We sell teaching and research equipment to universities and technical schools from a catalogue. Customers ask for a WiFi mobile robot base: a small indoor robot that arrives ready to drive, see and sense, and that students can program and build on.

1. Volume is 150 a year. It is a mid-priced product: cost matters, but it must survive students.
2. It carries 15 kg centred on its flat top, with the load's own centre up to 100 mm above that.
3. Fully loaded, it does at least 0.6 m/s on level hard floors and climbs 1 in 12 ramps. It must not tip when it brakes or reverses.
4. Footprint within 500 x 450 mm. Under 8 kg without payload. One person lifts it, sometimes carelessly by one side.
5. It runs from 12 V for two hours on a charge, at an average draw of 36 W. It charges in place from our stock charger: 17.5 V, 15 W, 5.5 x 2.5 mm barrel plug.
6. Users drive it and read every sensor from their own computer over 802.11b/g.
7. A remote user gets live pictures. The view turns at least 120 degrees each way and, looking ahead, covers 30 degrees below level to 60 degrees above.
8. It senses obstacles ahead and to both sides from 150 to 700 mm, including glass doors ahead, and notices people moving nearby.
9. It has a touch display and sound in both directions.
10. Users can add hardware: mounting holes, spare signals and a switched supply.
11. Fingers and loose leads stay clear of the turning wheels.
12. A technician changes a battery, wheel or aerial with hand tools and leaves the rest assembled.
13. We are a small sheet-metal, machining and electronics shop. There is no money for moulds or press tools, and one fitter builds each robot at a bench.

## Design

**What 15 kg on top does**

I plan for a 7.4 kg robot, so 22.4 kg loaded, or 220 N. A 1 in 12 ramp with 2% rolling resistance needs 220 x (0.083 + 0.02) = 23 N of push. Hard braking can take all weight off the rear, so each driven wheel may carry half of the total, 110 N. If a wheel slides sideways at a friction of 0.5, it also takes 55 N at the floor.

**Two driven wheels and a castor**

Four driven wheels would climb better and hold up the nose. But two more gearmotors at 420 g and two more wheels at 324 g add 1.5 kg. Even without the castor that makes about 8.7 kg, over the limit. Two driven wheels steered by their speed difference, with one castor behind, keep to the planned 7.4 kg and turn on the spot without dragging tyres.

The wheels are 178 mm across. At 80 rpm they give 0.75 m/s. The ramp asks 23 N x 0.089 m / 2 = 1.0 N m of each; a 36 mm, 51:1 planetary gearmotor is rated for 1.5.

**Keeping the castor on the floor**

Braking and reversing lift the tail. I estimate the empty robot's centre of mass at 60 mm behind the axle and 115 mm up. The castor then lifts at 73 N x 60/115 = 38 N of braking, between 1.6 and 1.7 N m a wheel. With the batteries at the axle, the centre would move forward by 1.24 kg x 180 mm / 7.4 kg = 30 mm and halve that. So the two packs lie low beside the castor, 180 mm behind the axle.

The full load sits high but also well back, and raises the lifting torque to about 3.5 N m. A fixed limit of 1.15 N m, safe for the empty robot, would give the loaded one 26 N, little more than the 23 N that it needs to back up a ramp. The motor driver therefore allows 3.9 N m ahead, but astern and in braking 1.15 N m empty, rising with the weighed load to 2.5.

A load set too far forward or too high can still lift the castor, so a folded skid under the nose catches it. It reaches 122 mm ahead of the axle, where the foot of a ramp rises 122 / 12 = 10.2 mm, and stands 11 mm off the floor. At 13 mm, the thin guards round the tyres would land first. With the load's centre over the axle, 118 mm too far forward, going over the skid takes about 0.4 x 220 = 88 N of braking; the limit gives 2 x 2.5 / 0.089 = 56 N.

**Motors end to end**

Each gearmotor with its encoder is 110.5 mm long. Two in line take 221 mm of the 232 mm between the chassis walls. Motors set side by side with belts would allow a narrower robot, but add pulleys and tensioners, and the width limit doesn't ask for it. The wheels' outer faces come to 338 mm and the shell to 380 mm.

**Taking the wheel off the gearhead**

The wheel's middle is 38 mm outside the gearbox face. I don't ask the gearhead to carry that. A stainless axle runs in two 6801 bearings, 17.5 mm apart, in a turned aluminium holder bolted to the chassis wall. The outer bearing sees 110 x 31/17.5 = 195 N, plus 55 x 89/17.5 = 280 N in a sideways slide: 475 N against a static rating of about 1 kN.

A set screw on the motor shaft's flat passes the torque to the axle. A 10 mm hexagon passes it to the wheel's aluminium hub. One M5 screw clamps hub, steel spacer and bearing ring against a shoulder, so no plastic carries the clamping force.

**Folded sheet, and a lid that carries**

Without moulds, the shell and chassis are laser cut and folded from 5052 aluminium. The tray is 2 mm: a floor and two walls, closed above by a 1.5 mm deck. The deck carries the boards and folds up into a guard beside each tyre, 4 mm from it.

The lid lies on the rails of two struts that stand on the deck. With 147 N along the middle of a 185 mm span and 145 mm of sheet, 2 mm gives 70 MPa and under 3 mm of sag. At 1.5 mm it would be 125 MPa and almost 7 mm, so the lid is 2 mm and the rest of the shell 1.5 mm.

**A shell that opens at the side**

A one-piece hood would hide the wheels too, but every repair would then disturb camera, screen and sensors. I split the shell into lid, two sides, front and rear skirts and a rear cover. Each side, with its handle, comes off by nine outside screws. The wheel then slides 5.5 mm off its hexagon, 16 mm back and out, with skirts and lid in place. Screws pass through 5.4 x 3.8 mm slots where panels meet, to take up scatter in the folds.

A shell that ended at its skirts would leave the lowest 62 mm of each tyre open to fingers. Each side therefore runs down outside its tyre to 10 mm off the floor, and a folded guard under the tray closes the tyre in inboard, ahead and behind. The foot of a ramp rises 101 / 12 = 8.4 mm at the guard's front, so 10 mm clears it. A fingertip still fits under that, so a rubber lip reaches down to 3 mm. The guard's front edge stands at 12 mm, with the tyre still 50 mm behind it at that height. When the skid lands, 2.9 mm is left there, enough for the 2 mm lip to fold under that edge without loading it. The inboard wall and the side stay at 10 mm, and their front ends are then little over 1 mm off the floor. A lip folded under them is pinched there and loads them, so these ends must rise to 12 mm as well before release, and the landing test must cover that too. The guard's ends rise to 100 mm, because the shell is open below on both sides of them. The rear one stands 108 mm behind the axle, as the tyre comes back to 89 + 16 = 105 mm on its way out.

The 20 x 12 mm sensor port over each tyre would let a fingertip through. Its piece stays in the sheet, on four 2 mm bridges, until a sensor takes its place.

**Seeing and sensing**

A bought pan-tilt network camera stands on its own shelf and rises through the lid with 2.5 mm of clearance, so the payload doesn't press on it. Infrared rangers reach 100 to 800 mm but see glass poorly; sonar sees glass but blurs small things. I use both: seven rangers ahead, on the front facets and at the sides, and three sonars across the front. Two motion sensors look out through the shoulders. A pocket computer with a 3.5 inch touch screen hangs under the lid.

**Power, boards and leads**

Two hours at 36 W is 72 Wh. One 12 V, 3.8 Ah pack holds 46 Wh, two hold 91, so there are two. Each has a 15 A fuse in both poles and stands in an insulating liner.

Controller, driver, power board and radio are separate boards on standoffs. Motor and encoder leads rise through grommets in the deck. All that the lid carries meets in one socket under it, on a coiled loom long enough to lay the lid beside the robot. The packs' leads have a loop, so they can come down through the floor.

**Building it**

The fitter starts with the tray, bolts on the castor, skid and tyre guards, then slides each complete drive in from outside through its wall. Straps, deck, struts, camera, skirts, rear cover and lid follow. Wheels go on through the open sides, then the side panels, and last the packs from below.

**Check against the brief**

Not in the model yet are the brakes, a guard for the castor's wheel, the raised front ends of the tyres' guarding and a scanning rangefinder. All but the rangefinder hold up its release, and the two brakes may weigh 0.6 kg.

- Volume: suits laser, brake and lathe, with no moulds. Price: not costed. Survival among students: not shown; knocks and drops are to be tested.
- Payload: met on paper, 70 MPa in the lid. Even if nothing propped its top, a strut would see 73.5 N x 30 mm / 20 mm³ = 110 MPa at its feet, against a yield of about 190. Two aerials stand through the flat top, so a large load needs a base plate cut out round them.
- Speed: met, 0.75 m/s. Ramp: met on torque; it also needs a tyre grip of about 0.22. The skid clears the ramp's foot by only 11 - 10.2 = 0.8 mm, so that is to be tested with the tyres pressed down by the full load.
- Tipping: the torque limits lie below the lifting points for a centred load; to be tested. A load further forward or higher can still lift the castor; the nose then drops about 5.5 degrees onto its skid, and that landing is to be tested too.
- Footprint: met, 430 x 385 mm over screw heads, and about 417 mm wide with the rear aerial swung right out. Mass: 7.4 kg as modelled, but 7.4 + 0.6 = 8 kg with the brakes, and a little more with the castor's guard, which misses the limit; they, or parts elsewhere, must be made lighter before release.
- Lifting: with both handles each takes 73 N / 2 = 37 N, but how far that bends panels and seams has still to be worked out, and they are to be tested for a snatch by one. Empty, it hangs somewhat nose-down, because the handles' middle is 46 mm behind the centre of mass.
- Running time: met by capacity. Charging works in place, but at 0.33 A a pack it takes about 16 hours from flat, with the outlets off. That already takes 0.81 A of the charger's 0.86.
- Network control and live pictures: provided, to be tested.
- View: met, 135 degrees each way; ahead, 73 degrees up, and about 38 down before the lid hides the floor.
- Obstacles and people: the infrared rangers' rating covers 150 to 700 mm; sonar on glass and motion sensing are to be tested. Thin legs can fall between beams, and no ranger or sonar looks back. Closing the gaps ahead takes a scanning rangefinder: is it worth its price to the buyer?
- Display: met. Sound: microphone and speaker are fitted; the speaker faces down through the deck, so its loudness is to be tested. Added hardware: met, with spare holes, ports and a fused 1 A outlet.
- Guarding: provided for the driven wheels, missing for the castor's. Side panels, deck guards and low guards cover the tyres down to 10 mm off the floor, 12 mm ahead, and the rubber lips below them leave 3 mm, too little for a fingertip. Fingers and loose leads at the lips, over the low guards' ends and through the tray's openings are to be tested. The castor's wheel is open below the skirt, 62 mm up, and needs a guard of its own before release. Door sills are to be tested too: one of more than 10 mm stops the robot.
- Service: met for packs and wheels, with four screws for a pack's cover and nine for a side. The two aerials in the lid are reached past a strut, through an opening 96 mm wide; hand room there, and at the rear aerial's plug, is to be tested.

There is no brake, so it may creep when parked on a ramp. Each drive needs a spring-applied one, released by power: over 220 N x 0.083 x 0.089 m / 2 = 0.8 N m at the wheel to hold the load, under 1.15 to keep the tail down. Room for it has to be worked out, and the pair must draw under (0.9 x 91 - 72) Wh / 2 h = 5 W, to keep the running time when the packs have lost a tenth of their capacity. The red rear switch is the only stop button; whether that is enough stays open, as a question to the buyer.

design.py (build123d, millimetres) builds the pieces and their assembly, and ends with product, the parts list, where each made piece names the folder of its shop programs. Its other words: bodies: what moves as one, the first standing still; joins: how the copies of a body hold; joints: a tree, each at 0 in the pose drawn; flexible: thin and springy; couples: gears, screws, belts and cables; rolls: how it runs on the floor; cables: drawn only; order: each copy with the way it comes from, and how far; show: about six seconds of the product at work; along: threaded on before the wire is fixed; carries: the load of its use; yearly: how many are made in a year; spec: the ratings, loads, sizes and flows of such a product; drives: what moves each axis; tools: tool points with their payload. Part 1 of 3:

FILE: design.py
"""WiFi development robot: a folded aluminium shell on a sheet chassis, two driven wheels, a castor and a pan-tilt camera.

x is forward, y to the robot's left, z up; the wheel axle lies at x = 0. Sizes are given for the right side, and left() mirrors them.
"""

import math

from build123d import *


# ---- Sheet and fasteners
SKIN = 1.5  # shell, deck and light brackets; a fold's inside radius is one thickness
PLATE = 2  # tray, battery covers, castor bracket, struts and handles
LID = PLATE  # the lid carries the payload
SEAM = 0.4  # gap where two panels meet
CLEAR = {2: 2.4, 3: 3.4, 4: 4.5, 5: 5.5}  # clearance hole for each screw size
CLINCH = {3: (4.2, 6.3, 1.5), 4: (5.4, 7.9, 2), 6: (8.7, 11, 4)}  # self-clinching nut: hole, body, height
WASHER_T = 0.8  # M4
SCREW_SLOT, STRUT_SLOT = (5.4, 3.8), (7.5, 4.5)  # under the head of a shell screw, and in a strut that it only passes: play for the scatter of the folds
PANEL_PLAY = 0.25  # round a fitting in a coated panel
TAB_WIDTH, TAB_DEPTH = 18, 15
FLANGE = 17  # skirt flanges on the tray

# ---- Shell
HALF_WIDTH = 190
SKIRT_LOW, SIDE_TOP, LID_Z = 62.5, 157, 241
SHOULDER_LEAN = 45
LID_REAR_X, LID_BEND_X = -190, -45
FRONT_X, FRONT_HALF, FRONT_TOP = 153, 105, 182
CHEEK_X, CHEEK_HALF = 130, 158.5  # between the two corner facets of the front skirt
SIDE_FRONT_X, SIDE_REAR_X = 99, -131
FLANK_X, FLANK_HALF = -262, 126
REAR_X, REAR_HALF = -275, 100  # rear face
LID_NOSE, LID_CORNER, NOSE_CORNER = 3, 2, 4  # the lid ends this far inside the front skirt; its rear and outer front corners
RETURN_FRONT_X, RETURN_REAR_X, RETURN_TOP = 79.5, -116, 153.5  # skirt ends behind the side panels
SIDE_NOTCH, NOTCH_CORNER = [(97, 100), (82.5, 110)], 6  # the side panel steps back round its ranger
SIDE_SCREWS = {"front": [(88, 90)], "rear": [(-123.5, 71.5), (-123.5, 131)]}
SHOULDER_SCREWS = {"front": (102.5, 16.5), "rear": (-153.5, 60)}  # on the shoulder: x, distance up from its fold
VENT_WIDTH, VENT_COUNT, VENT_LOW, VENT_PITCH = 5, 4, 20, 14
VENT_REAR, VENT_REAR_STEP, VENT_FRONT, VENT_FRONT_STEP = -110, -6.8, 22.5, -31.7
OPTION_PORT, OPTION_SIZE = (0, 76), (20, 12)  # opening for an optional sensor
OPTION_SLIT, OPTION_BRIDGE = 0.8, 2  # until one is fitted, the opening's piece stays in on four bridges
OPTION_HOLES = [(-18, 82), (18, 82), (0, 66.5)]
LOW_HANDLE_HOLES = [(-137, 51.5), (-10, 51.5)]  # second place for the handle
SPARE_D = 2  # spare holes for accessories
SPARE_LID = [(-144, 80), (-127, 60), (-104, 80), (-87, 60)]
SPARE_FRONT, SPARE_CORNER_Z = [(-66.5, 127), (66.5, 127), (0, 103)], (103, 136)
SPARE_FLANK, SPARE_TAIL, SPARE_TAIL_D = [(-6, 133.5), (65, 135)], [(-65.5, 146), (-65.5, 129)], 4
LID_TOP_SCREWS, LID_REAR_SCREW = [(-168, -100.5), (-57, -100.5)], (-182.5, -49)
LID_SLOPE_SCREWS, LID_FRONT_SCREW = [(102.5, -128), (168.5, -147.5)], (197.5, -58)  # on the slope: distance down from its fold, y
FRONT_TAB_WIDTH, CORNER_TAB_WIDTH, CHEEK_LIP = 36, 28, (50, 10)
TOP_TABS = [(-183, -152), (-70, -50)]  # a side's two tabs under the strut's rail, from x to x; the seam is open between them
SLOPE_FLANGE, HIP_FLANGE = [(14, -110), (175, -149.5)], [(-135, 8), (-174.5, 88)]  # ends of the laps under the seams
SIDE_DROP = 2  # a side comes in this far below its place, with nothing under its tabs, and rises along its shoulder
BACK_FLANGE = 170
BACK_SCREW = (-82, 9)  # on the back: y, distance up from its lower edge
FRONT_FLANGE_Y, REAR_FLANGE_Y, FLANGE_SCREW_IN = (-55, 0, 55), (-75, -45, 45, 75), 11

# ---- Handles: along the shoulder (up) and square to it (out)
HANDLE_BOLTS_X, HANDLE_BOLT_UP = (-170, -43), 107
HANDLE_LENGTH, HANDLE_WINDOW, HANDLE_WINDOW_RISE, HANDLE_CORNER = 152, 98, 24.5, 7
HANDLE_TOE, HANDLE_HEEL, HANDLE_LEG, HANDLE_LEAN = 113, 95.5, 27, 30
HANDLE_ROLL, HANDLE_CURL = 8.5, 105  # the grip: outside radius, angle
GRIP_CORNER, GRIP_RUN_OUT = 15, 0.4  # its corners, and how far their cut runs past the edges
CAP_NUT_FLANGE, CAP_NUT_DOME, CAP_NUT_HEIGHT, CAP_NUT_THREAD = 9, 7, 5, 3.6  # pressed into each foot, for a bolt from inside
CAP_NUT_KNURL = 5.6  # bites into the foot's hole

# ---- Sensors and fittings
RANGER_PITCH, RANGER_WINDOW, RANGER_STANDOFF = 37, (29, 7.5), 12
RANGER_Z, RANGER_LEVEL_Z, RANGER_FRONT_Y, RANGER_SIDE = 91, 84, 85, (88, 130)
SONAR_Z, SONAR_CAN, SONAR_CAN_PITCH, SONAR_PITCH, SONAR_WINDOW = 156, 16, 22.5, 47, (39.5, 17)
MOTION_AT, MOTION_TURN, MOTION_DOME, MOTION_PITCH = (59, 47.5), -24, 23.5, 49.5
MODULE_STANDOFF, PCB = 8, 1.6
LAMP_AT, LAMP_DOME, LAMP_PITCH = (40, -80), 17, 23
SCREEN_S, SCREEN_WINDOW = 141.5, (56, 72)
PAD_Y, PAD_D, BUTTON_Y, BUTTON_D = 52, 23, -49, 5  # the pocket computer's key pad and power button
COMPUTER, COMPUTER_Y, CRADLE_PITCH = (72, 115, 16), 4.5, 140.5
MIC_AT, MIC_D = (185, -59), 8
LID_SOCKET_AT, LID_SOCKET_SIZE = (70, -86), (12, 20, 9)  # under the slope: all that the lid carries is wired to it
LID_CLIPS, SLOPE_CLIPS, LID_CLIP_BASE, LID_CLIP_BORE = [(-56, 50), (-56, -24)], [(36, -55), (128, -92)], 14, 3
ROCKER_AT, ROCKER_CUT = (57, 50), (30.2, 22.2)  # on the back: y, distance up from its lower edge
PORT_AT, PORT_PLATE, PORT_SPREAD = (-50, 55), (44, 24), 10
SOCKET_D, PILOT_D = 12, 8
GREY_AERIAL, GREY_KNUCKLE_Z, GREY_LENGTH, GREY_LEAN = (-74, 36), 231, 90, 21.5
AERIAL_SLOT, AERIAL_SLOT_X = (28, 18), -77.5
BLACK_AERIAL, BLACK_KNUCKLE_Z, BLACK_LENGTH, BLACK_LEAN = (-189.5, -146), 160, 179, 2.3
HIP_SLOT, HIP_SLOT_X = (40, 16), -190.5
GREY_SWING, BLACK_SWING = 36.5, (-7.5, 25.5)  # sideways from upright, to the ends of their slots
SMA_D, SMA_HOLE = 6.35, 6.5  # SMA bulkhead socket, 1/4-36 UNS

# ---- Camera: origin where the pan axis meets the lid
CAMERA_S, CAMERA_R, CAMERA_BACK, CAMERA_CORNER, CAMERA_TOP = 53, 41.5, 38.5, 14, 4
CAMERA_DEPTH, CAMERA_WALL = 42, 1.6
CAMERA_GAP = 2.5  # round the base in the lid's opening
CAMERA_FEET = [(-26, -28), (-26, 28), (18, -28), (18, 28)]
YOKE_R, YOKE_GAP, TILT_Z, TILT_POSE = 37, 50.5, 59, 42
YOKE_SIDE = [(-40, -5), (-40, 16), (-28, 33), (-15, 76), (19, 69.5), (22, 61), (16, 25), (31, -5)]
YOKE_SEAMS = [[(-29, 40), (-21, 29), (-12, 16.5), (-2, 3)], [(22, 56), (10.5, 35), (7, 25.5), (9, 15), (14.5, 3)]]  # round the cover of each cheek
MOULD_SEAM, SEAM_DEPTH = 0.6, 0.4
SOUND_HOLES, SOUND_HOLES_AT, SOUND_PITCH = (4, 5), (-29, -27), 2.5
HEAD_FRONT, HEAD_BACK, HEAD_BULGE, HEAD_HALF, HEAD_WIDTH, HEAD_FACE = 28.5, -31.5, -38, 20.5, 49, 44
LENS_D, LENS_Z = 23, 1.5
BEZEL_SEAMS, HEAD_SEAM_Z, CHIN_WINDOW, CHIN_WINDOW_X = (17, 22), 17.5, (3, 7), 22
SPINDLE_D, SPINDLE_BORE, TRUNNION_D, TRUNNION_BORE = 17, 12, 12, 8
PINION_TEETH, PAN_TEETH, PAN_MODULE, TILT_TEETH, TILT_MODULE = 17, 51, 0.8, 68, 0.5
PAN_GEAR_Z, PAN_MOTOR_Z, TILT_GEAR_Y = -10, -13, 17

# ---- Wheels and drives
WHEEL_R, TYRE_WIDTH, RIM_R, HALF_TRACK, TREAD_LUGS = 89, 30, 69, 154, 26
MOTOR_D, GEARBOX_LENGTH, CAN_LENGTH, ENCODER_D, ENCODER_LENGTH = 36, 39.5, 57, 26, 14
MOTOR_SHAFT, MOTOR_FLAT, MOTOR_SHAFT_LENGTH, MOTOR_BOSS, MOTOR_PCD = 8, 7, 20, 22, 28
BEARING_BORE, BEARING_D, BEARING_WIDTH = 12, 21, 5  # two 6801 in one H7 bore, between a lip and a cap
INNER_BEARING_Z, END_FLOAT, PILOT_DEEP = 4.5, 0.1, 3
HOLDER_LENGTH, HOLDER_BORE, HOLDER_FLANGE, HOLDER_FLANGE_T, HOLDER_BOLTS = 27, 19.5, 60, 4, (45, 24)
SPIGOT_PLAY, SET_SCREW_LENGTH = 0.3, 6
AXLE_START, AXLE_END, AXLE_COLLAR, AXLE_SHOULDER = 3.5, 40, 18, 14.5
AXLE_HEX, AXLE_HEX_CORNERS, AXLE_HEX_LENGTH, AXLE_HEX_LEAD = 9.95, 11.3, 5.5, 0.8  # for the wheel's 10 mm hexagon socket
AXLE_BORE_DEPTH, AXLE_THREAD_DEPTH, SET_SCREW_Z = 17.5, 9, 15.5
SPACER_LENGTH, SPACER_NOSE, SPACER_BORE, SPACER_EDGE = 8, 3, 12.1, 0.2
HUB_D, HUB_LENGTH, HUB_SOCKET, HUB_SOCKET_DEPTH, HUB_COLLAR, HUB_PROUD = 24, 9, 10, 5.5, (28, 4), 0.5  # moulded into the rim
HUB_Z = HOLDER_LENGTH + SPACER_LENGTH
WHEEL_PULL, WHEEL_BACK = 5.5, 16  # a wheel comes this far off its hexagon, and then back, past the side ranger and the skirt's return
AXLE_THREAD, AXLE_PITCH, AXLE_PILOT, AXLE_STEP = 5, 0.8, 7.8, 1  # M5 for wheel screw and set screw; drill under the reamer
BORE_RUN_OUT, THREAD_RUN_OUT = 1, 2  # drilled beyond the reamer and the tap
BEARING_Z, INNER_SHOULDER_Z, LIP_Z = HOLDER_LENGTH - BEARING_WIDTH, INNER_BEARING_Z + BEARING_WIDTH, INNER_BEARING_Z - END_FLOAT
LEAD_IN = 0.5
CASTOR_X, CASTOR_HEIGHT, CASTOR_WHEEL, CASTOR_TRAIL, CASTOR_PLATE, CASTOR_BOLTS = -212, 74, 50, 23, 60, 48

# ---- Chassis
TRAY_HALF, TRAY_WALL_X, TRAY_FLANGE, DECK_Z = 118, (-186, 92), 13, 128
WALL_TAIL = (-245, 84)  # x, z: behind its flange the wall runs on beside the pack
TRAY_FRONT, TRAY_REAR = (148, 92), (-271, 92)  # x and half width of the floor's ends
TRAY_WINDOWS = [(x, y, 52, 68) for x in (-66, 46) for y in (-48, 48)]  # x, y, length, width; the floor is whole where the walls end and the nose begins
WALL_WINDOWS = [(-72, 96, 62, 36), (-143, 96, 56, 36), (60, 96, 36, 36)]
DECK_X, DECK_WING, DECK_SCREWS_X, DECK_SCREW_Y = (-204, 122), (-176, 154), (-130, 22, 80), 127
GUARD_Y, GUARD = 133.5, [(92, 0), (92, 12), (62, 40), (25, 60)]  # a wall between each tyre and the wiring: inner face, half outline above the deck
DECK_RIB, DECK_CORNER, WINDOW_CORNER = (110, 14), 12, 8  # a rib: half length, depth
DECK_WINDOWS = [(-80, -88, 44, 48), (-80, 88, 44, 48), (-50, 0, 44, 60)]
GROMMETS, GROMMET_HOLE, GROMMET_BORE = [(0, -13), (0, 13)], 20, 15
BRACKET_HALF, BRACKET_LENGTH, BRACKET_FOOT, BRACKET_SCREWS = 38, 66, 18, (98, 44)  # castor bracket
SKID_X, SKID_HALF, SKID_WIDTH, SKID_FOOT, SKID_LOW, SKID_SCREWS = 104, 16, 90, 16, 11, (52, 70)  # under the nose; lands before the tyres' guards
WELL_X, WELL_Y, WELL_LOW, WELL_FOOT, WELL_PITCH = (-108, 97), 116, 10, (170, 18), 140  # low guard round each tyre: inner faces, lower edge, foot under the tray
WELL_END = [(WELL_Y, WELL_LOW), (187.5, WELL_LOW), (187.5, 57), (183, 61), (183, 100), (121, 100), (121, 57), (WELL_Y, 57)]  # its ends, beside the tray's wall: distance from the middle, z
WELL_FRONT_LOW = 12  # lower edge of the front end: room for a folded lip when the skid lands
LIP_LOW, LIP_WIDTH, LIP_T = 3, 15, 2  # rubber strip along the guards' lower edges
STRUT_Y, STRUT_KNEE, STRUT_TIP, STRUT_WIDTH, STRUT_FOOT, STRUT_WEB = 119, 87, 106.5, 15, 12.5, 12  # two legs under one rail
PACK, PACK_X, PACK_Y, STRAP_PITCH = (115, 46, 45), -180, 74, 66  # ten sub-C cells, beside the castor to hold the tail down
PACK_PLUG, PACK_PLUG_AT = (10, 16, 8), (16, 42)  # on top of a pack, well inside its outline; the fuse holders lie opposite
LINER, LINER_CORNER, LINER_TOP, LINER_RISE = 0.8, 7, 30, 1  # insulating tray round a pack: sheet, cut corner, half length of a side's top, rim above the cells
HATCH, HATCH_COVER, HATCH_SCREWS = (119, 50), (146, 58), (134, 30)  # the packs come out through the floor
PAD, PAD_T, PAD_SQUEEZED, CRADLE_PAD_PITCH = (40, 20), 8, 5.6, 84  # foam on a pack or the computer
CAGE_BAND, STOP_WIDTH, STOP_DROP, CAGE_PLAY, CAGE_TOE, CAGE_ROOT = 48, 20, 18, 0.5, 6, 8
STOP_FLARE = 12  # the tips of the stops lie wider than the hatch, and lead the pack in
CLIPS = {3: [(-40, -54, -90), (97.5, -112, 0), (97.5, 112, 0)], 6: [(-22, 42, -90)]}  # P-clips on the deck by size: x, y, turn
CLIP_T, CLIP_LEGS, CLIP_REACH = 1.2, 2.6, 8  # band, both legs, from the lead's side to the screw
SHELF_HALF, SHELF_X, SHELF_FOOT, SHELF_SCREW_Y = 46, (-88, 36), 17, 38
SHELF_PORT_X, SHELF_PORT, SHELF_POST, SHELF_RAIL = -8, (52, 36), 14, 9  # openings in the shelf and its legs
SPEAKER_AT, SPEAKER_D = (0, -85), 28

# ---- Boards: middle on the deck, size; sockets: place on the board, turn
STANDOFF_LENGTH, BOARD_HOLE, BOARD_HOLE_IN, BOARD_SPAN, BOARD_CORNER, SOCKET_HEIGHT, POWER_PINS = 10, 3.2, 5, 150, 2, 9, 5.08
BOARDS = {"Controller board": ((88, 0), (60, 170)), "Motor driver board": ((4, 86), (100, 72)),
          "Power board": ((-155, 33), (90, 152)), "Radio module": ((-150, -75), (56, 44))}
SOCKETS = {
    "Controller board": {
        "ranger right side": (24, -70, 90), "ranger right cheek": (24, -56, 90), "sonar right": (24, -42, 90), "ranger right front": (24, -28, 90),
        "ranger middle": (24, -10, 90), "sonar middle": (24, 10, 90), "ranger left front": (24, 28, 90), "sonar left": (24, 42, 90),
        "ranger left cheek": (24, 56, 90), "ranger left side": (24, 70, 90), "motion right": (9, -79, 0), "motion left": (9, 79, 0),
        "lid": (4, -69, 0), "radio": (-24, -52, 90), "speaker": (-24, -68, 90), "encoder right": (-24, -12, 90), "encoder left": (-24, 12, 90), "power": (-24, 50, 90), "driver": (-3, 69, 0),
        "option right": (-9, -79, 0), "option left": (-9, 79, 0), "analogue": (6, 60, 0), "digital": (6, 52, 0), "servo 1": (0, 44, 0), "servo 2": (12, 44, 0)},
    "Motor driver board": {"supply": (-44, 7, 270), "motor right": (-12.8, 7, 0), "motor left": (23.2, 7, 180), "control": (44, -8, 90)},
    "Power board": {"pack right": (-17, -69, 0), "pack left": (13, -69, 0), "switch": (-38, -28, 90), "charger": (-40, -48, 90), "charge lamp": (-40, -59, 90),
                    "drive": (38, -18, 90), "logic": (40, 25, 90), "camera": (40, -50, 90), "payload": (40, 54, 90)}}


# ======== Planes and places

def meet(a, b, c):
    """The point that three planes share."""
    (p, q, r), (i, j, k) = [s.z_dir for s in (a, b, c)], [s.z_dir.dot(s.origin) for s in (a, b, c)]
    return (q.cross(r) * i + r.cross(p) * j + p.cross(q) * k) / p.dot(q.cross(r))


def left(thing):
    """A point, plane or wall of the right side, mirrored."""
    if isinstance(thing, Plane):
        return Plane(left(thing.origin), left(thing.x_dir), left(thing.z_dir))
    return [left(p) for p in thing] if isinstance(thing, list) else Vector(thing.X, -thing.Y, thing.Z)


def pair(*things):
    return [*things, *map(left, things)]


def twins(seat):
    """A seat and its mirror image, turned so that one and the same part fits both."""
    return [seat, Plane(left(seat.origin), -left(seat.x_dir), left(seat.z_dir))]


def on(plane, x, y, turn=0):
    """A seat at x, y of a plane."""
    way = plane.x_dir * math.cos(math.radians(turn)) + plane.y_dir * math.sin(math.radians(turn))
    return Plane(plane.from_local_coords((x, y, 0)), way, plane.z_dir)


def behind(seat, depth):
    """The seat on the far face of what is depth thick."""
    return Plane(seat.origin - seat.z_dir * depth, seat.x_dir, -seat.z_dir)


def ears(seats, pitch):
    return [on(seat, way * pitch / 2, 0) for seat in seats for way in (-1, 1)]


def grid(seat, along, across):
    return [on(seat, i * along / 2, j * across / 2) for i in (-1, 1) for j in (-1, 1)]


def level(z):
    return Plane.XY.offset(z)


def across(x):
    return Plane.YZ.offset(x)


def upright(a, b):
    """The upright facet from a to b, anticlockwise seen from above; its origin is on the floor, midway."""
    a, b = Vector(a), Vector(b)
    return Plane((a + b) / 2, b - a, (b - a).cross(Vector(0, 0, 1)))


LOW, TOP, FRONT = level(SKIRT_LOW), level(LID_Z), across(FRONT_X)
SIDE = Plane((0, -HALF_WIDTH, 0), (1, 0, 0), (0, -1, 0))
SHOULDER = Plane((0, -HALF_WIDTH, SIDE_TOP), (1, 0, 0), Vector(0, -1, 0).rotate(Axis.X, -SHOULDER_LEAN))
SLOPE = Plane((LID_BEND_X, 0, LID_Z), (FRONT_X - LID_BEND_X, 0, FRONT_TOP - LID_Z), (LID_Z - FRONT_TOP, 0, FRONT_X - LID_BEND_X))
BACK = Plane((REAR_X, 0, SIDE_TOP), (0, -1, 0), (SIDE_TOP - LID_Z, 0, LID_REAR_X - REAR_X))
CHEEK = upright((CHEEK_X, -CHEEK_HALF), (FRONT_X, -FRONT_HALF))
CORNER = upright((SIDE_FRONT_X, -HALF_WIDTH), (CHEEK_X, -CHEEK_HALF))
FLANK = upright((FLANK_X, -FLANK_HALF), (SIDE_REAR_X, -HALF_WIDTH))
TAIL = upright((REAR_X, -REAR_HALF), (FLANK_X, -FLANK_HALF))
REAR = upright((REAR_X, REAR_HALF), (REAR_X, -REAR_HALF))
HIP_CORNERS = meet(SIDE, SHOULDER, FLANK), meet(TOP, SHOULDER, BACK), meet(FLANK, TAIL, BACK)
HIP = Plane(HIP_CORNERS[0], z_dir=(HIP_CORNERS[1] - HIP_CORNERS[0]).cross(HIP_CORNERS[2] - HIP_CORNERS[0]))
TOP_IN, SLOPE_IN, RAIL_IN = TOP.offset(-LID), SLOPE.offset(-LID), TOP.offset(-LID - PLATE)
SHOULDER_IN, SIDE_IN, BACK_IN = (p.offset(-SKIN) for p in (SHOULDER, SIDE, BACK))
TRAY_UNDER, DECK = behind(LOW, PLATE), level(DECK_Z + SKIN)
TRAY_WALL = Plane((0, -TRAY_HALF, 0), (1, 0, 0), (0, -1, 0))


def on_back(y, up):
    return on(BACK, -y, up)


def on_deck(x, y):
    return on(DECK, x, y)


def under_tray(x, y):
    return on(TRAY_UNDER, x, -y)


LID_TOP_SEATS, LID_SLOPE_SEATS = [on(TOP, *p) for p in LID_TOP_SCREWS], [on(SLOPE, *p) for p in LID_SLOPE_SCREWS]
LID_FRONT_SEATS, LID_REAR_SEATS = pair(on(SLOPE, *LID_FRONT_SCREW)), pair(on(TOP, *LID_REAR_SCREW))
SIDE_SEATS = {end: [*(on(SIDE, *p) for p in SIDE_SCREWS[end]), on(SHOULDER, *SHOULDER_SCREWS[end])] for end in ("front", "rear")}
BACK_SEATS = pair(on_back(*BACK_SCREW))
FRONT_FLANGE_SEATS = [under_tray(FRONT_X - FLANGE_SCREW_IN, y) for y in FRONT_FLANGE_Y]
REAR_FLANGE_SEATS = [under_tray(REAR_X + FLANGE_SCREW_IN, y) for y in REAR_FLANGE_Y]
HANDLE_SEATS = [on(SHOULDER, x, HANDLE_BOLT_UP) for x in HANDLE_BOLTS_X]
HANDLE = on(SHOULDER, sum(HANDLE_BOLTS_X) / 2, 0)
RANGERS = [*twins(on(SIDE_IN, *RANGER_SIDE, -90)), *twins(on(CHEEK, 0, RANGER_Z, -90)), *twins(on(FRONT, -RANGER_FRONT_Y, RANGER_Z, -90)), on(FRONT, 0, RANGER_LEVEL_Z)]
SONARS = [*twins(on(CHEEK, 0, SONAR_Z)), on(FRONT, 0, SONAR_Z)]
MOTION = on(SHOULDER, *MOTION_AT, MOTION_TURN)
LAMPS = pair(on(SLOPE, *LAMP_AT, 90))
SCREEN, CRADLE, MIC = on(SLOPE, SCREEN_S, 0), on(SLOPE, SCREEN_S, COMPUTER_Y, 90), on(SLOPE, *MIC_AT)
ROCKER, PORT = on_back(*ROCKER_AT), on_back(*PORT_AT)
CHARGE_SOCKET, CHARGE_LAMP = ears([PORT], 2 * PORT_SPREAD)
CAMERA = on(SLOPE, CAMERA_S, 0)
HEAD = Plane(CAMERA.location * Location((0, 0, TILT_Z), (0, -TILT_POSE, 0)))
SHELF = CAMERA.offset(-CAMERA_DEPTH)
LEDGE = level(meet(SHELF, across(LID_BEND_X - CAMERA_DEPTH * SLOPE.z_dir.X), Plane.XZ).Z)
GREY_SOCKETS, BLACK_SOCKET = pair(on(LEDGE, GREY_AERIAL[0], -GREY_AERIAL[1])), on_deck(*BLACK_AERIAL)
DRIVES = twins(on(TRAY_WALL, 0, WHEEL_R).offset(-PLATE))  # the gearbox faces; z runs out along the axle
SHAFTS = [on(drive, 0, 0, -90) for drive in DRIVES]  # their flats look down
CASTOR, SPEAKER = on(level(CASTOR_HEIGHT), CASTOR_X, 0), behind(on_deck(*SPEAKER_AT), 0)
STRAPS = [on(LOW, PACK_X, y, 90) for y in (-PACK_Y, PACK_Y)]
LINERS, HATCHES = [seat.offset(-PLATE) for seat in STRAPS], [under_tray(PACK_X, y) for y in (-PACK_Y, PACK_Y)]
PACKS = [seat.offset(LINER) for seat in LINERS]
BOARD_SEATS = {name: on_deck(*middle).offset(STANDOFF_LENGTH - SKIN) for name, (middle, _) in BOARDS.items()}
STRUT_SEATS = [on_deck(x, -DECK_SCREW_Y).offset(PLATE) for x, _ in LID_TOP_SCREWS]
DECK_SEATS = pair(*(on_deck(x, -DECK_SCREW_Y) for x in DECK_SCREWS_X))
SHELF_SEATS = pair(*(on_deck(x + way * FLANGE_SCREW_IN, -SHELF_SCREW_Y).offset(SKIN) for x, way in zip(SHELF_X, (-1, 1))))
CAMERA_SEATS = [behind(on(SHELF, *p), SKIN) for p in CAMERA_FEET]
BRACKET_SEATS = grid(under_tray(CASTOR_X, 0).offset(PLATE), *BRACKET_SCREWS)
SKID, SKID_SEATS = on(level(SKIRT_LOW - PLATE), SKID_X, 0), grid(under_tray(SKID_X, 0).offset(PLATE), *SKID_SCREWS)
WELL_SEATS = ears([under_tray(sum(WELL_X) / 2, way * (WELL_Y - 11)).offset(SKIN) for way in (-1, 1)], WELL_PITCH)
GUARD_LIPS = [level(LIP_LOW), behind(level(LIP_LOW + LIP_WIDTH), 0)]  # turned over, the same strip fits the left
SIDE_LIPS = [behind(seat, 0) for seat in twins(on(SIDE_IN, sum(WELL_X) / 2, LIP_LOW + LIP_WIDTH / 2))]
STRAP_SEATS = [seat.offset(SKIN) for seat in ears(STRAPS, STRAP_PITCH)]
HATCH_SEATS = [seat for hatch in HATCHES for seat in grid(hatch.offset(PLATE), *HATCH_SCREWS)]
CLIP_SEATS = {d: [on(DECK, *p) for p in places] for d, places in CLIPS.items()}
CLIP_SCREW_SEATS = [on(seat, d / 2 + CLIP_REACH, 0) for d, seats in CLIP_SEATS.items() for seat in seats]
LID_SOCKET = behind(on(SLOPE, *LID_SOCKET_AT), LID)
LID_CLIP_SEATS = [behind(seat, LID) for seat in (*(on(TOP, *p) for p in LID_CLIPS), *(on(SLOPE, *p, turn) for p, turn in zip(SLOPE_CLIPS, (90, -90))))]
HOLDER_SEATS = [grid(drive.offset(PLATE + HOLDER_FLANGE_T), *HOLDER_BOLTS) for drive in DRIVES]


def board_holes(name):
    length, width = BOARDS[name][1]
    rows = (-1, 0, 1) if width > BOARD_SPAN else (-1, 1)
    return [(i * (length / 2 - BOARD_HOLE_IN), j * (width / 2 - BOARD_HOLE_IN)) for i in (-1, 1) for j in rows]


STANDOFF_SEATS = [on(seat, *p).offset(-STANDOFF_LENGTH) for name, seat in BOARD_SEATS.items() for p in board_holes(name)]


# ======== Sheet metal

def wall(plane, *bounds):
    """The corners of a flat wall in a plane, which the other planes bound in turn."""
    return [meet(plane, a, b) for a, b in zip(bounds, bounds[1:] + bounds[:1])]


def drawn(plane, corners):
    return [plane.from_local_coords((x, y, 0)) for x, y in corners]


def tab(parent, plane, near, width, depth=TAB_DEPTH, corner=3):
    """A tab in a plane, folded inward from the parent wall's plane, its middle next to a point."""
    along = parent.z_dir.cross(plane.z_dir).normalized()
    inward = along.cross(plane.z_dir)
    inward *= -math.copysign(1, inward.dot(parent.z_dir))
    root, w = meet(parent, plane, Plane(near, z_dir=along)), width / 2
    return [root + along * u + inward * v for u, v in ((-w, 0), (w, 0), (w, depth - corner), (w - corner, depth), (corner - w, depth), (-w, depth - corner))]


def lap(parent, plane, ends, depth=TAB_DEPTH):
    """A tab that runs from next to one point to next to another."""
    along = parent.z_dir.cross(plane.z_dir).normalized()
    return tab(parent, plane, (ends[0] + ends[1]) / 2, abs((ends[1] - ends[0]).dot(along)), depth)


def strip(profile, half):
    """The walls of a strip that runs along a profile of (x, z) and reaches half to each side."""
    return [[Vector(a[0], -half, a[1]), Vector(b[0], -half, b[1]), Vector(b[0], half, b[1]), Vector(a[0], half, a[1])] for a, b in zip(profile, profile[1:])]


def sides(corners):
    return list(zip(corners, corners[1:] + corners[:1]))


def normal(corners):
    return sum((a.cross(b) for a, b in sides(corners)), Vector()).normalized()


def shared_edge(first, second):
    """The numbers of the edges along which two walls meet, or None."""
    for i, (a, b) in enumerate(sides(first)):
        way = (b - a).normalized()
        for j, (c, d) in enumerate(sides(second)):
            low, high = sorted((p - a).dot(way) for p in (c, d))
            if all((p - a).cross(way).length < 1e-3 for p in (c, d)) and min(high, (b - a).length) - max(low, 0) > 1:
                return i, j


def folded(out, *walls, t=SKIN):
    """One sheet, t thick behind the walls' faces. The first wall looks toward out; each further one is bent from an earlier one that it meets."""
    walls = [w if k or normal(w).dot(Vector(out)) > 0 else w[::-1] for k, w in enumerate(walls)]
    setback, bends = {}, []
    for k in range(1, len(walls)):
        parent = next(p for p in range(k) if shared_edge(walls[p], walls[k]))
        i, j = shared_edge(walls[parent], walls[k])
        (a, b), (c, d) = sides(walls[parent])[i], sides(walls[k])[j]
        if (b - a).dot(d - c) > 0:
            walls[k] = walls[k][::-1]
            i, j = shared_edge(walls[parent], walls[k])
        angle = -normal(walls[parent]).get_signed_angle(normal(walls[k]), a - b)
        radius = 2 * t if angle > 0 else t
        setback[parent, i] = setback[k, j] = radius * math.tan(math.radians(abs(angle)) / 2)
        bends.append((parent, i, k, j, angle, radius))
    flats = []
    for k, corners in enumerate(walls):
        face = Plane(corners[0], z_dir=normal(corners))
        edges = [Plane(a, z_dir=face.z_dir.cross(b - a)).offset(setback.get((k, i), 0)) for i, (a, b) in enumerate(sides(corners))]
        flats.append(wall(face, edges[-1], *edges[:-1]))
    solids = [Solid.extrude(Face(Wire.make_polygon(corners)), normal(corners) * -t) for corners in flats]
    for parent, i, k, j, angle, radius in bends:
        (a, b), n = sides(flats[parent])[i], normal(flats[parent])
        way = (b - a).normalized()
        low, high = sorted((p - a).dot(way) for p in sides(flats[k])[j])
        p, q = a + way * max(low, 0), a + way * min(high, (b - a).length)
        axis = Axis(p - n * math.copysign(radius, angle), way * math.copysign(1, angle))
        solids.append(Solid.revolve(Face(Wire.make_polygon([p, q, q - n * t, p - n * t])), abs(angle), axis))
    return solids[0].fuse(*solids[1:], tol=1e-4)


def cut_through():
    """Cuts every waiting sketch through the sheet that it lies on."""
    extrude(amount=PLATE + 0.1, both=True, mode=Mode.SUBTRACT)


def inner(seats, depth=SKIN):
    return [seat.offset(-depth) for seat in seats]


def camera_outline(gap):
    """The camera base's D, grown by a gap."""
    with BuildSketch(mode=Mode.PRIVATE) as outline:
        with BuildLine():
            r, back = CAMERA_R + gap, -CAMERA_BACK - gap
            Polyline((0, r), (back, r), (back, -r), (0, -r))
            ThreePointArc((0, -r), (r, 0), (0, r))
        make_face()
        fillet(outline.vertices().group_by(Axis.X)[0], CAMERA_CORNER + gap)
    return outline.sketch


# ======== Shell

def make_lid():
    back = across(LID_REAR_X)
    flat = wall(TOP, back, SHOULDER, SLOPE, left(SHOULDER))
    nose = [CHEEK.offset(-LID_NOSE), FRONT.offset(-LID_NOSE), left(CHEEK).offset(-LID_NOSE)]
    with BuildPart() as lid:
        add(folded(TOP.z_dir, flat, wall(SLOPE, TOP, SHOULDER, *nose, left(SHOULDER)), t=LID))
        fillet(lid.edges().filter_by(Axis.Z).group_by(Axis.X)[0], LID_CORNER)
        square = lid.edges().filter_by(Axis(SLOPE.origin, SLOPE.z_dir)).sort_by(Axis.Y)
        fillet([square[0], square[-1]], NOSE_CORNER)
        with BuildSketch(CAMERA):
            add(camera_outline(CAMERA_GAP))
        with BuildSketch(SCREEN):
            Rectangle(*SCREEN_WINDOW)
            with Locations((0, PAD_Y)):
                Circle(PAD_D / 2)
            with Locations((0, BUTTON_Y)):
                Circle(BUTTON_D / 2)
        with BuildSketch(*pair(on(TOP, AERIAL_SLOT_X, GREY_AERIAL[1], 90))):
            SlotOverall(*AERIAL_SLOT)
        with BuildSketch(*LAMPS):
            Circle(LAMP_DOME / 2 + PANEL_PLAY)
        with BuildSketch(MIC):
            Circle(MIC_D / 2 + 0.15)
        with BuildSketch(*ears(LAMPS, LAMP_PITCH)):
            Circle(CLEAR[2] / 2)
        with BuildSketch(*pair(*LID_TOP_SEATS, *LID_SLOPE_SEATS)):
            SlotOverall(*SCREW_SLOT, rotation=90)
        with BuildSketch(*LID_FRONT_SEATS, *LID_REAR_SEATS):
            SlotOverall(*SCREW_SLOT)
        with BuildSketch(*ears([CRADLE], CRADLE_PITCH)):
            Circle(CLEAR[3] / 2)
        with BuildSketch(*pair(*(on(TOP, *p) for p in SPARE_LID))):
            Circle(SPARE_D / 2)
        cut_through()
    return lid.part


def make_right_panel():
    apron = [(WELL_X[0] - 2, WELL_LOW), (SIDE_NOTCH[0][0], WELL_LOW)]  # closes the tyre's low guard
    side = drawn(SIDE, [(SIDE_REAR_X, SKIRT_LOW), (apron[0][0], SKIRT_LOW), *apron, *SIDE_NOTCH, (SIDE_NOTCH[1][0], SIDE_TOP), (SIDE_REAR_X, SIDE_TOP)])
    hip_edge = Plane(HIP_CORNERS[0], z_dir=SHOULDER.z_dir.cross(HIP_CORNERS[1] - HIP_CORNERS[0]))
    shoulder = wall(SHOULDER, SIDE, CORNER.offset(-SEAM), SLOPE_IN, RAIL_IN, hip_edge)
    laps = [*(lap(SHOULDER, RAIL_IN, [Vector(x, 0) for x in ends]) for ends in TOP_TABS), lap(SHOULDER, SLOPE_IN, drawn(SLOPE, SLOPE_FLANGE))]
    with BuildPart() as panel:
        add(folded(SIDE.z_dir, side, shoulder, *laps))
        fillet([panel.edges().filter_by(Axis.Y).sort_by_distance(corner)[0] for corner in drawn(SIDE, SIDE_NOTCH + apron)], NOTCH_CORNER)
        with BuildSketch(SHOULDER):
            for k in range(VENT_COUNT):
                rear, front = VENT_REAR + k * VENT_REAR_STEP, VENT_FRONT + k * VENT_FRONT_STEP
                with Locations(((rear + front) / 2, VENT_LOW + k * VENT_PITCH)):
                    SlotCenterToCenter(front - rear, VENT_WIDTH)
            with Locations(OPTION_PORT):
                RectangleRounded(*OPTION_SIZE, 5)
                RectangleRounded(OPTION_SIZE[0] - 2 * OPTION_SLIT, OPTION_SIZE[1] - 2 * OPTION_SLIT, 5 - OPTION_SLIT, mode=Mode.SUBTRACT)
                Rectangle(OPTION_BRIDGE, OPTION_SIZE[1] + 1, mode=Mode.SUBTRACT)
                Rectangle(OPTION_SIZE[0] + 1, OPTION_BRIDGE, mode=Mode.SUBTRACT)
            with Locations(*OPTION_HOLES):
                Circle(CLEAR[3] / 2)
        with BuildSketch(*HANDLE_SEATS, *(on(SHOULDER, *p) for p in LOW_HANDLE_HOLES)):
            Circle(CLEAR[4] / 2)
        with BuildSketch(MOTION):
            Circle(MOTION_DOME / 2 + PANEL_PLAY)
        with BuildSketch(*ears([MOTION], MOTION_PITCH)):
            Circle(CLEAR[2] / 2)
        with BuildSketch(*SIDE_SEATS["front"], *SIDE_SEATS["rear"]):
            SlotOverall(*SCREW_SLOT)
        with BuildSketch(*inner(LID_TOP_SEATS, LID + PLATE), *inner(LID_SLOPE_SEATS, LID)):
            Circle(CLINCH[3][0] / 2)
        cut_through()
    return panel.part


def make_left_panel():
    with BuildPart() as panel:
        mirror(make_right_panel(), about=Plane.XZ)
    return panel.part


def make_front_skirt():
    front = wall(FRONT, LOW, left(CHEEK), SLOPE_IN, CHEEK)
    cheek = wall(CHEEK, LOW, FRONT, SLOPE_IN, CORNER)
    corner = wall(CORNER, LOW, CHEEK, SHOULDER_IN, SIDE_IN)
    end = wall(SIDE_IN, LOW, CORNER, level(RETURN_TOP), across(RETURN_FRONT_X))
    lip = tab(CHEEK, SLOPE_IN, on(CHEEK, 2, FRONT_TOP).origin, *CHEEK_LIP)
    tabs = [tab(FRONT, SLOPE_IN, LID_FRONT_SEATS[0].origin, FRONT_TAB_WIDTH, FLANGE), lip,
            tab(CORNER, SHOULDER_IN, SIDE_SEATS["front"][-1].origin + CORNER.x_dir * 3, CORNER_TAB_WIDTH)]
    flange = tab(FRONT, LOW, FRONT.origin, 2 * FRONT_FLANGE_Y[-1] + TAB_WIDTH, FLANGE)
    with BuildPart() as skirt:
        add(folded(FRONT.z_dir, front, *pair(cheek, corner, end), *pair(*tabs), flange))
        with BuildSketch(*RANGERS):
            Rectangle(*RANGER_WINDOW)
        with BuildSketch(*ears(RANGERS, RANGER_PITCH)):
            Circle(CLEAR[3] / 2)
        with BuildSketch(*SONARS):
            SlotOverall(*SONAR_WINDOW)
        with BuildSketch(*ears(SONARS, SONAR_PITCH)):
            Circle(CLEAR[2] / 2)
        with BuildSketch(*(on(FRONT, *p) for p in SPARE_FRONT), *pair(*(on(CORNER, 0, z) for z in SPARE_CORNER_Z))):
            Circle(SPARE_D / 2)
        with BuildSketch(*inner(pair(*SIDE_SEATS["front"])), *inner(LID_FRONT_SEATS, LID), *inner(FRONT_FLANGE_SEATS, PLATE)):
            Circle(CLINCH[3][0] / 2)
        cut_through()
    return skirt.part


def make_rear_skirt():
    rear = wall(REAR, LOW, TAIL, BACK_IN, left(TAIL))
    tail = wall(TAIL, LOW, FLANK, BACK_IN.offset(-SEAM), REAR)
    flank = wall(FLANK, LOW, SIDE_IN, HIP.offset(-SKIN - SEAM), TAIL)
    end = wall(SIDE_IN, LOW, across(RETURN_REAR_X), level(RETURN_TOP), FLANK)
    top = tab(REAR, BACK_IN, REAR.origin, 2 * abs(BACK_SCREW[0]) + TAB_WIDTH, FLANGE)
    flange = tab(REAR, LOW, Vector(REAR_X, sum(REAR_FLANGE_Y[:2]) / 2), REAR_FLANGE_Y[1] - REAR_FLANGE_Y[0] + TAB_WIDTH, FLANGE)
    with BuildPart() as skirt:
        add(folded(REAR.z_dir, rear, *pair(tail, flank, end), top, *pair(flange)))
        with BuildSketch(*pair(*(on(FLANK, *p) for p in SPARE_FLANK))):
            Circle(SPARE_D / 2)
        with BuildSketch(*pair(*(on(FLANK, *p) for p in SPARE_TAIL))):
            Circle(SPARE_TAIL_D / 2)
        with BuildSketch(*inner(pair(*SIDE_SEATS["rear"][:-1]) + BACK_SEATS), *inner(REAR_FLANGE_SEATS, PLATE)):
            Circle(CLINCH[3][0] / 2)
        cut_through()
    return skirt.part


def make_rear_cover():
    back = wall(BACK, TOP_IN, HIP, TAIL, REAR, left(TAIL), left(HIP))
    hip = wall(HIP, BACK, SHOULDER_IN, FLANK)
    seat = SIDE_SEATS["rear"][-1]
    laps = [tab(BACK, TOP_IN, BACK.origin, BACK_FLANGE), *pair(lap(HIP, SHOULDER_IN, drawn(SHOULDER, HIP_FLANGE), FLANGE))]
    slot = Plane(meet(HIP, across(HIP_SLOT_X), Plane.XZ.offset(-BLACK_AERIAL[1])), HIP.z_dir.cross(Vector(1, 0, 0)), HIP.z_dir)
    with BuildPart() as cover:
        add(folded(BACK.z_dir, back, *pair(hip), *laps))
        with BuildSketch(*pair(slot)):
            SlotOverall(*HIP_SLOT)
        with BuildSketch(ROCKER):
            Rectangle(*ROCKER_CUT)
        with BuildSketch(CHARGE_SOCKET):
            Circle(SOCKET_D / 2 + PANEL_PLAY)
        with BuildSketch(CHARGE_LAMP):
            Circle(PILOT_D / 2 + PANEL_PLAY)
        with BuildSketch(*BACK_SEATS):
            SlotOverall(*SCREW_SLOT, rotation=90)
        with BuildSketch(*inner(pair(seat)), *inner(LID_REAR_SEATS, LID)):
            Circle(CLINCH[3][0] / 2)
        cut_through()
    return cover.part


def make_port_plate():
    with BuildPart() as plate:
        with BuildSketch():
            RectangleRounded(*PORT_PLATE, 3)
            with Locations((-PORT_SPREAD, 0)):
                Circle(SOCKET_D / 2 + PANEL_PLAY, mode=Mode.SUBTRACT)
            with Locations((PORT_SPREAD, 0)):
                Circle(PILOT_D / 2 + PANEL_PLAY, mode=Mode.SUBTRACT)
        extrude(amount=SKIN)
    return plate.part


HANDLE_FACE = Plane((0, HANDLE_HEEL, 0), (1, 0, 0), Vector(0, -1, 0).rotate(Axis.X, -HANDLE_LEAN))


def make_handle():
    """x along the grip, y up the shoulder from its fold, z out from the shoulder."""
    half, face = HANDLE_LENGTH / 2, HANDLE_FACE
    leg = drawn(face, [(-half, 0), (half, 0), (half, HANDLE_LEG), (-half, HANDLE_LEG)])
    foot = [(half, HANDLE_HEEL), (HANDLE_WINDOW / 2, HANDLE_HEEL), (HANDLE_WINDOW / 2, HANDLE_TOE), (half, HANDLE_TOE)]
    roll = Axis(face.from_local_coords((0, HANDLE_LEG, -HANDLE_ROLL)), -face.x_dir)
    with BuildPart() as handle:
        add(folded(face.z_dir, leg, *(drawn(Plane.XY, [(way * x, y) for x, y in foot]) for way in (-1, 1)), t=PLATE))
        toes = handle.edges().filter_by(Axis.Z).group_by(Axis.Y)[-1].sort_by(Axis.X)
        fillet([toes[0], toes[-1]], HANDLE_CORNER)
        revolve(handle.faces().sort_by(Axis(face.origin, face.y_dir))[-1], roll, HANDLE_CURL)
        for way in (-1, 1):  # the grip's corners are rounded in the flat, and curl with it
            for turn in map(math.radians, range(5, 90, 10)):
                out = face.z_dir.rotate(roll, (HANDLE_CURL + math.degrees(GRIP_RUN_OUT / HANDLE_ROLL)) * math.sin(turn))
                middle = roll.position + out * (HANDLE_ROLL - PLATE / 2) + face.x_dir * way * (half + GRIP_RUN_OUT + GRIP_CORNER * math.cos(turn))
                with BuildSketch(Plane(middle, face.x_dir, out.cross(face.x_dir))):
                    Rectangle(2 * GRIP_CORNER, 2 * PLATE)
            loft(mode=Mode.SUBTRACT)
        with BuildSketch(face):
            RectangleRounded(HANDLE_WINDOW, 2 * HANDLE_WINDOW_RISE, HANDLE_CORNER)
        cut_through()
        with Locations(*[(x - HANDLE.origin.X, HANDLE_BOLT_UP, PLATE) for x in HANDLE_BOLTS_X]):
            Hole(CLINCH[4][0] / 2, PLATE)
    return handle.part


# ======== Chassis

def make_tray():
    (nose, nose_half), (tail, tail_half), (x0, x1) = TRAY_FRONT, TRAY_REAR, TRAY_WALL_X
    edge = drawn(level(SKIRT_LOW - PLATE), [(tail, -tail_half), (WALL_TAIL[0], -TRAY_HALF), (x1, -TRAY_HALF), (nose, -nose_half)])
    top = level(DECK_Z - PLATE)
    side = [edge[1], edge[2], *drawn(TRAY_WALL, [(x1, top.origin.Z), (x0, top.origin.Z), WALL_TAIL])]
    flange = wall(top, TRAY_WALL, across(x0), TRAY_WALL.offset(TRAY_FLANGE + PLATE), across(x1))
    with BuildPart() as tray:
        add(folded((0, 0, -1), edge + left(edge)[::-1], *pair(side, flange), t=PLATE))
        with BuildSketch(LOW):
            for x, y, length, width in TRAY_WINDOWS:
                with Locations((x, y)):
                    RectangleRounded(length, width, WINDOW_CORNER)
            with Locations((CASTOR_X, 0)):
                RectangleRounded(2 * BRACKET_HALF + 6, BRACKET_LENGTH + 2, 1)
        for x, z, length, height in WALL_WINDOWS:
            with BuildSketch(*pair(on(TRAY_WALL, x, z))):
                RectangleRounded(length, height, WINDOW_CORNER)
        with BuildSketch(*HATCHES):
            RectangleRounded(*HATCH, WINDOW_CORNER)
        with BuildSketch(*DRIVES):
            Circle(MOTOR_D / 2 + SPIGOT_PLAY)
        with BuildSketch(*inner(sum(HOLDER_SEATS, []), HOLDER_FLANGE_T)):
            Circle(CLINCH[4][0] / 2)
        with BuildSketch(*inner(DECK_SEATS + STRAP_SEATS + WELL_SEATS), *inner(BRACKET_SEATS + SKID_SEATS + HATCH_SEATS, PLATE), *inner(pair(*STRUT_SEATS), PLATE + SKIN)):
            Circle(CLINCH[3][0] / 2)
        with BuildSketch(*FRONT_FLANGE_SEATS, *REAR_FLANGE_SEATS):
            SlotOverall(*SCREW_SLOT)
        cut_through()
    return tray.part


def make_deck():
    (x0, x1), (wing_x, wing), half = DECK_X, DECK_WING, GUARD_Y
    (reach, depth), c = DECK_RIB, DECK_CORNER
    edge = drawn(DECK, [(x0, c / 2 - wing), (x0 + c, -wing), (wing_x, -wing), (wing_x + wing - half, -half), (x1 - c, -half), (x1, c - half)])
    ribs = [[Vector(x, y, DECK_Z + SKIN - drop) for y, drop in ((-reach, 0), (reach, 0), (reach, depth), (-reach, depth))] for x in DECK_X]
    guard = [Vector(x, -half, DECK.origin.Z + up) for x, up in GUARD + [(-x, up) for x, up in GUARD[::-1]]]
    with BuildPart() as deck:
        add(folded(DECK.z_dir, edge + left(edge)[::-1], *ribs, *pair(guard)))
        with BuildSketch(DECK):
            for x, y, length, width in DECK_WINDOWS:
                with Locations((x, y)):
                    RectangleRounded(length, width, WINDOW_CORNER)
            with Locations(*GROMMETS):
                Circle(GROMMET_HOLE / 2)
            with Locations(SPEAKER_AT):
                Circle(SPEAKER_D / 2 - 2)
        with BuildSketch(*pair(BLACK_SOCKET)):
            Circle(SMA_HOLE / 2)
        with BuildSketch(*DECK_SEATS, *inner(pair(*STRUT_SEATS), PLATE)):
            Circle(CLEAR[3] / 2)
        with BuildSketch(*inner(SHELF_SEATS), *STANDOFF_SEATS):
            Circle(CLINCH[3][0] / 2)
        with BuildSketch(*CLIP_SCREW_SEATS):
            Circle(CLINCH[4][0] / 2)
        cut_through()
    return deck.part


def make_castor_bracket():
    """A hat that rises through the tray's floor; the castor's plate seats on z = 0."""
    drop, toe = SKIRT_LOW - PLATE - CASTOR_HEIGHT, BRACKET_HALF + BRACKET_FOOT
    profile = [(-toe, drop), (-BRACKET_HALF, drop), (-BRACKET_HALF, PLATE), (BRACKET_HALF, PLATE), (BRACKET_HALF, drop), (toe, drop)]
    with BuildPart() as bracket:
        add(folded((0, 0, 1), *strip(profile, BRACKET_LENGTH / 2), t=PLATE))
        with BuildSketch():
            with GridLocations(CASTOR_BOLTS, CASTOR_BOLTS, 2, 2):
                Circle(CLINCH[6][0] / 2)
        with BuildSketch(level(drop)):
            with GridLocations(*BRACKET_SCREWS, 2, 2):
                Circle(CLEAR[3] / 2)
        cut_through()
    return bracket.part


def make_skid():
    """A hat under the tray's nose, which catches it when the castor lifts; its feet seat on z = 0."""
    drop, toe = SKID_LOW + PLATE - (SKIRT_LOW - PLATE), SKID_HALF + SKID_FOOT
    profile = [(-toe, 0), (-SKID_HALF, 0), (-SKID_HALF, drop), (SKID_HALF, drop), (SKID_HALF, 0), (toe, 0)]
    with BuildPart() as skid:
        add(folded((0, 0, 1), *strip(profile, SKID_WIDTH / 2), t=PLATE))
        with BuildSketch():
            with GridLocations(*SKID_SCREWS, 2, 2):
                Circle(CLEAR[3] / 2)
        cut_through()
    return skid.part


def make_right_guard():
    """Keeps fingers from the foot of a tyre inboard, ahead and behind; the side panel closes it outside."""
    (rear, front), (length, depth), middle, top = WELL_X, WELL_FOOT, sum(WELL_X) / 2, SKIRT_LOW - PLATE
    inboard = [Vector(x, -WELL_Y, z) for x, z in ((rear, WELL_LOW), (front, WELL_LOW), (front, top), (rear, top))]
    foot = [Vector(middle + u, v - WELL_Y, top) for u, v in ((-length / 2, 0), (length / 2, 0), (length / 2, depth), (-length / 2, depth))]
    ends = [[Vector(x, -y, max(z, low)) for y, z in WELL_END] for x, low in zip(WELL_X, (WELL_LOW, WELL_FRONT_LOW))]
    with BuildPart() as guard:
        add(folded((0, -1, 0), inboard, foot, *ends))
        with BuildSketch(*WELL_SEATS[:2]):
            Circle(CLEAR[3] / 2)
        cut_through()
    return guard.part


def make_left_guard():
    with BuildPart() as guard:
        mirror(make_right_guard(), about=Plane.XZ)
    return guard.part


def make_strut():
    """Carries one edge of the lid and ties a side to the deck. The screws of its two feet locate it; the lid lies on its rail, and the side's tabs are drawn up under that.
    x outward from its heels, y along the robot from its middle, z up from the deck."""
    (rear, screw_y), (front, _) = LID_TOP_SCREWS
    pitch, top = front - rear, TOP_IN.origin.Z - DECK.origin.Z
    foot, legs, rail = strip([(STRUT_FOOT, 0), (0, 0), (STRUT_KNEE - STRUT_Y, top), (STRUT_TIP - STRUT_Y, top)], (pitch + STRUT_WIDTH) / 2)
    feet = [[Vector(p.X, way * pitch / 2 + math.copysign(STRUT_WIDTH / 2, p.Y), p.Z) for p in foot] for way in (-1, 1)]
    face = Plane((0, 0, 0), (0, 1, 0), -normal(legs))
    with BuildPart() as strut:
        add(folded((0, 0, 1), rail, legs, *feet, t=PLATE))
        with BuildSketch(face):
            RectangleRounded(pitch - STRUT_WIDTH, 2 * ((legs[1] - legs[0]).length - STRUT_WEB), WINDOW_CORNER)
        with BuildSketch(on(level(top), -screw_y - STRUT_Y, 0)):
            with GridLocations(0, pitch, 1, 2):
                SlotOverall(*STRUT_SLOT)
        with BuildSketch(on(Plane.XY, DECK_SCREW_Y - STRUT_Y, 0)):
            with GridLocations(0, pitch, 1, 2):
                Circle(CLEAR[3] / 2)
        cut_through()
    return strut.part


def make_camera_shelf():
    (x0, x1), foot = SHELF_X, DECK.origin.Z + SKIN
    knee, nose = meet(SHELF, LEDGE, Plane.XZ), meet(SHELF, across(x1), Plane.XZ)
    profile = [(x0 - SHELF_FOOT, foot), (x0, foot), (x0, knee.Z), (knee.X, knee.Z), (x1, nose.Z), (x1, foot), (x1 + SHELF_FOOT, foot)]
    with BuildPart() as shelf:
        add(folded((0, 0, 1), *strip(profile, SHELF_HALF)))
        for x, top in ((x0, knee.Z), (x1, nose.Z)):
            with BuildSketch(on(across(x), 0, (foot + top) / 2)):
                RectangleRounded(2 * (SHELF_HALF - SHELF_POST), top - foot - 2 * SHELF_RAIL, WINDOW_CORNER - 2)
        with BuildSketch(on(SHELF, SHELF_PORT_X, 0)):  # the camera's sockets
            RectangleRounded(*SHELF_PORT, WINDOW_CORNER - 2)
        with BuildSketch(*GREY_SOCKETS):
            Circle(SMA_HOLE / 2)
        with BuildSketch(*SHELF_SEATS, *CAMERA_SEATS):
            Circle(CLEAR[3] / 2)
        cut_through()
    return shelf.part

def cage(width, length, height, pitch):
    """The walls of a strap over a block that stands on z = 0: two legs with feet across its width, and a flared stop at each end."""
    flare = math.tan(math.radians(STOP_FLARE))
    side, end, top, stop, band = width / 2 + SKIN + CAGE_PLAY, length / 2 + SKIN + CAGE_PLAY - flare * (SKIN + PAD_SQUEEZED), height + SKIN, STOP_WIDTH / 2, CAGE_BAND / 2
    quarter = [(side, band), (stop + CAGE_ROOT, band), (stop, band + CAGE_ROOT), (stop, end)]
    arm = quarter + [(-x, y) for x, y in quarter[::-1]]
    crown = drawn(level(top), arm + [(-x, -y) for x, y in arm])
    legs = [strip([(way * side, top), (way * side, SKIN), (way * (pitch / 2 + CAGE_TOE), SKIN)], band) for way in (-1, 1)]
    stops = [[Vector(x, way * (end + flare * drop), top - drop) for x, drop in ((-stop, 0), (stop, 0), (stop, STOP_DROP), (-stop, STOP_DROP))] for way in (-1, 1)]
    return crown, *legs[0], *legs[1], *stops


def make_battery_strap():
    with BuildPart() as strap:
        add(folded((0, 0, 1), *cage(PACK[1] + 2 * LINER, PACK[0] + 2 * LINER, LINER + PACK[2] + PAD_SQUEEZED - PLATE, STRAP_PITCH)))
        with BuildSketch(*ears([Plane.XY], STRAP_PITCH)):
            Circle(CLEAR[3] / 2)
        cut_through()
    return strap.part


def make_battery_liner():
    """Stuck to a pack, it keeps the cells off the cover, the hatch's edge and the strap's legs and stops; the pad keeps them off its crown."""
    y, x, top, c = PACK[0] / 2 + LINER, PACK[1] / 2 + LINER, LINER + PACK[2] + LINER_RISE, LINER_CORNER
    half = [(x, c - y), (x, y - c), (x - c, y), (c - x, y)]
    floor = drawn(Plane.XY, half + [(-u, -v) for u, v in half])
    flanks = [[Vector(way * x, v, z) for v, z in ((c - y, 0), (y - c, 0), (y - c, c), (LINER_TOP, top), (-LINER_TOP, top), (c - y, c))] for way in (-1, 1)]
    ends = [[Vector(u, way * y, z) for u, z in ((c - x, 0), (x - c, 0), (x - c, top), (c - x, top))] for way in (-1, 1)]
    with BuildPart() as liner:
        add(folded((0, 0, -1), floor, *flanks, *ends, t=LINER))
    return liner.part


def make_battery_cover():
    with BuildPart() as cover:
        with BuildSketch():
            RectangleRounded(*HATCH_COVER, WINDOW_CORNER)
            with GridLocations(*HATCH_SCREWS, 2, 2):
                Circle(CLEAR[3] / 2, mode=Mode.SUBTRACT)
        extrude(amount=PLATE)
    return cover.part


def make_screen_cradle():
    with BuildPart() as cradle:
        add(folded((0, 0, 1), *cage(COMPUTER[1], COMPUTER[0], COMPUTER[2] + PAD_SQUEEZED, CRADLE_PITCH)))
        with BuildSketch(*ears([Plane.XY], CRADLE_PITCH)):
            Circle(CLINCH[3][0] / 2)
        cut_through()
    return cradle.part


def make_pad():
    with BuildPart() as pad:
        with BuildSketch():
            RectangleRounded(*PAD, 2)
        extrude(amount=PAD_T)
    return pad.part


def make_bearing_holder():
    """z runs out along the axle from the gearbox's face; the spigot enters the tray's wall, and the pilot centres on the gearbox's boss."""
    r, flange, top, race, c = MOTOR_D / 2, PLATE + HOLDER_FLANGE_T, HOLDER_LENGTH, BEARING_D / 2, LEAD_IN
    with BuildPart() as holder:
        with BuildSketch(Plane.XZ):
            Polygon((MOTOR_BOSS / 2 + c, 0), (r - c, 0), (r, c), (r, PLATE), (HOLDER_FLANGE / 2 - c, PLATE), (HOLDER_FLANGE / 2, PLATE + c), (HOLDER_FLANGE / 2, flange - c),
                    (HOLDER_FLANGE / 2 - c, flange), (r, flange), (r, top - c), (r - c, top), (race + c, top), (race, top - c), (race, LIP_Z), (HOLDER_BORE / 2, LIP_Z),
                    (HOLDER_BORE / 2, PILOT_DEEP), (MOTOR_BOSS / 2, PILOT_DEEP), (MOTOR_BOSS / 2, c), align=None)
        revolve(axis=Axis.Z)
        with PolarLocations(MOTOR_PCD / 2, 4, 45):
            Hole(CLEAR[3] / 2)
        with GridLocations(*HOLDER_BOLTS, 2, 2):
            Hole(CLEAR[4] / 2)
        with BuildSketch(on(Plane.XZ, 0, SET_SCREW_Z)):  # the set screw is reached from below
            Circle(CLEAR[AXLE_THREAD] / 2)
        extrude(amount=r, mode=Mode.SUBTRACT)
    return holder.part


def make_bearing_cap():
    """Keeps the outer bearing in its seat, under the heads of the motor's screws."""
    with BuildPart() as cap:
        with BuildSketch():
            Circle(MOTOR_D / 2)
            Circle(HOLDER_BORE / 2, mode=Mode.SUBTRACT)
            with PolarLocations(MOTOR_PCD / 2, 4, 45):
                Circle(CLEAR[3] / 2, mode=Mode.SUBTRACT)
        extrude(amount=PLATE)
    return cap.part


def drill_point(d):
    return d / 2 / math.tan(math.radians(59))
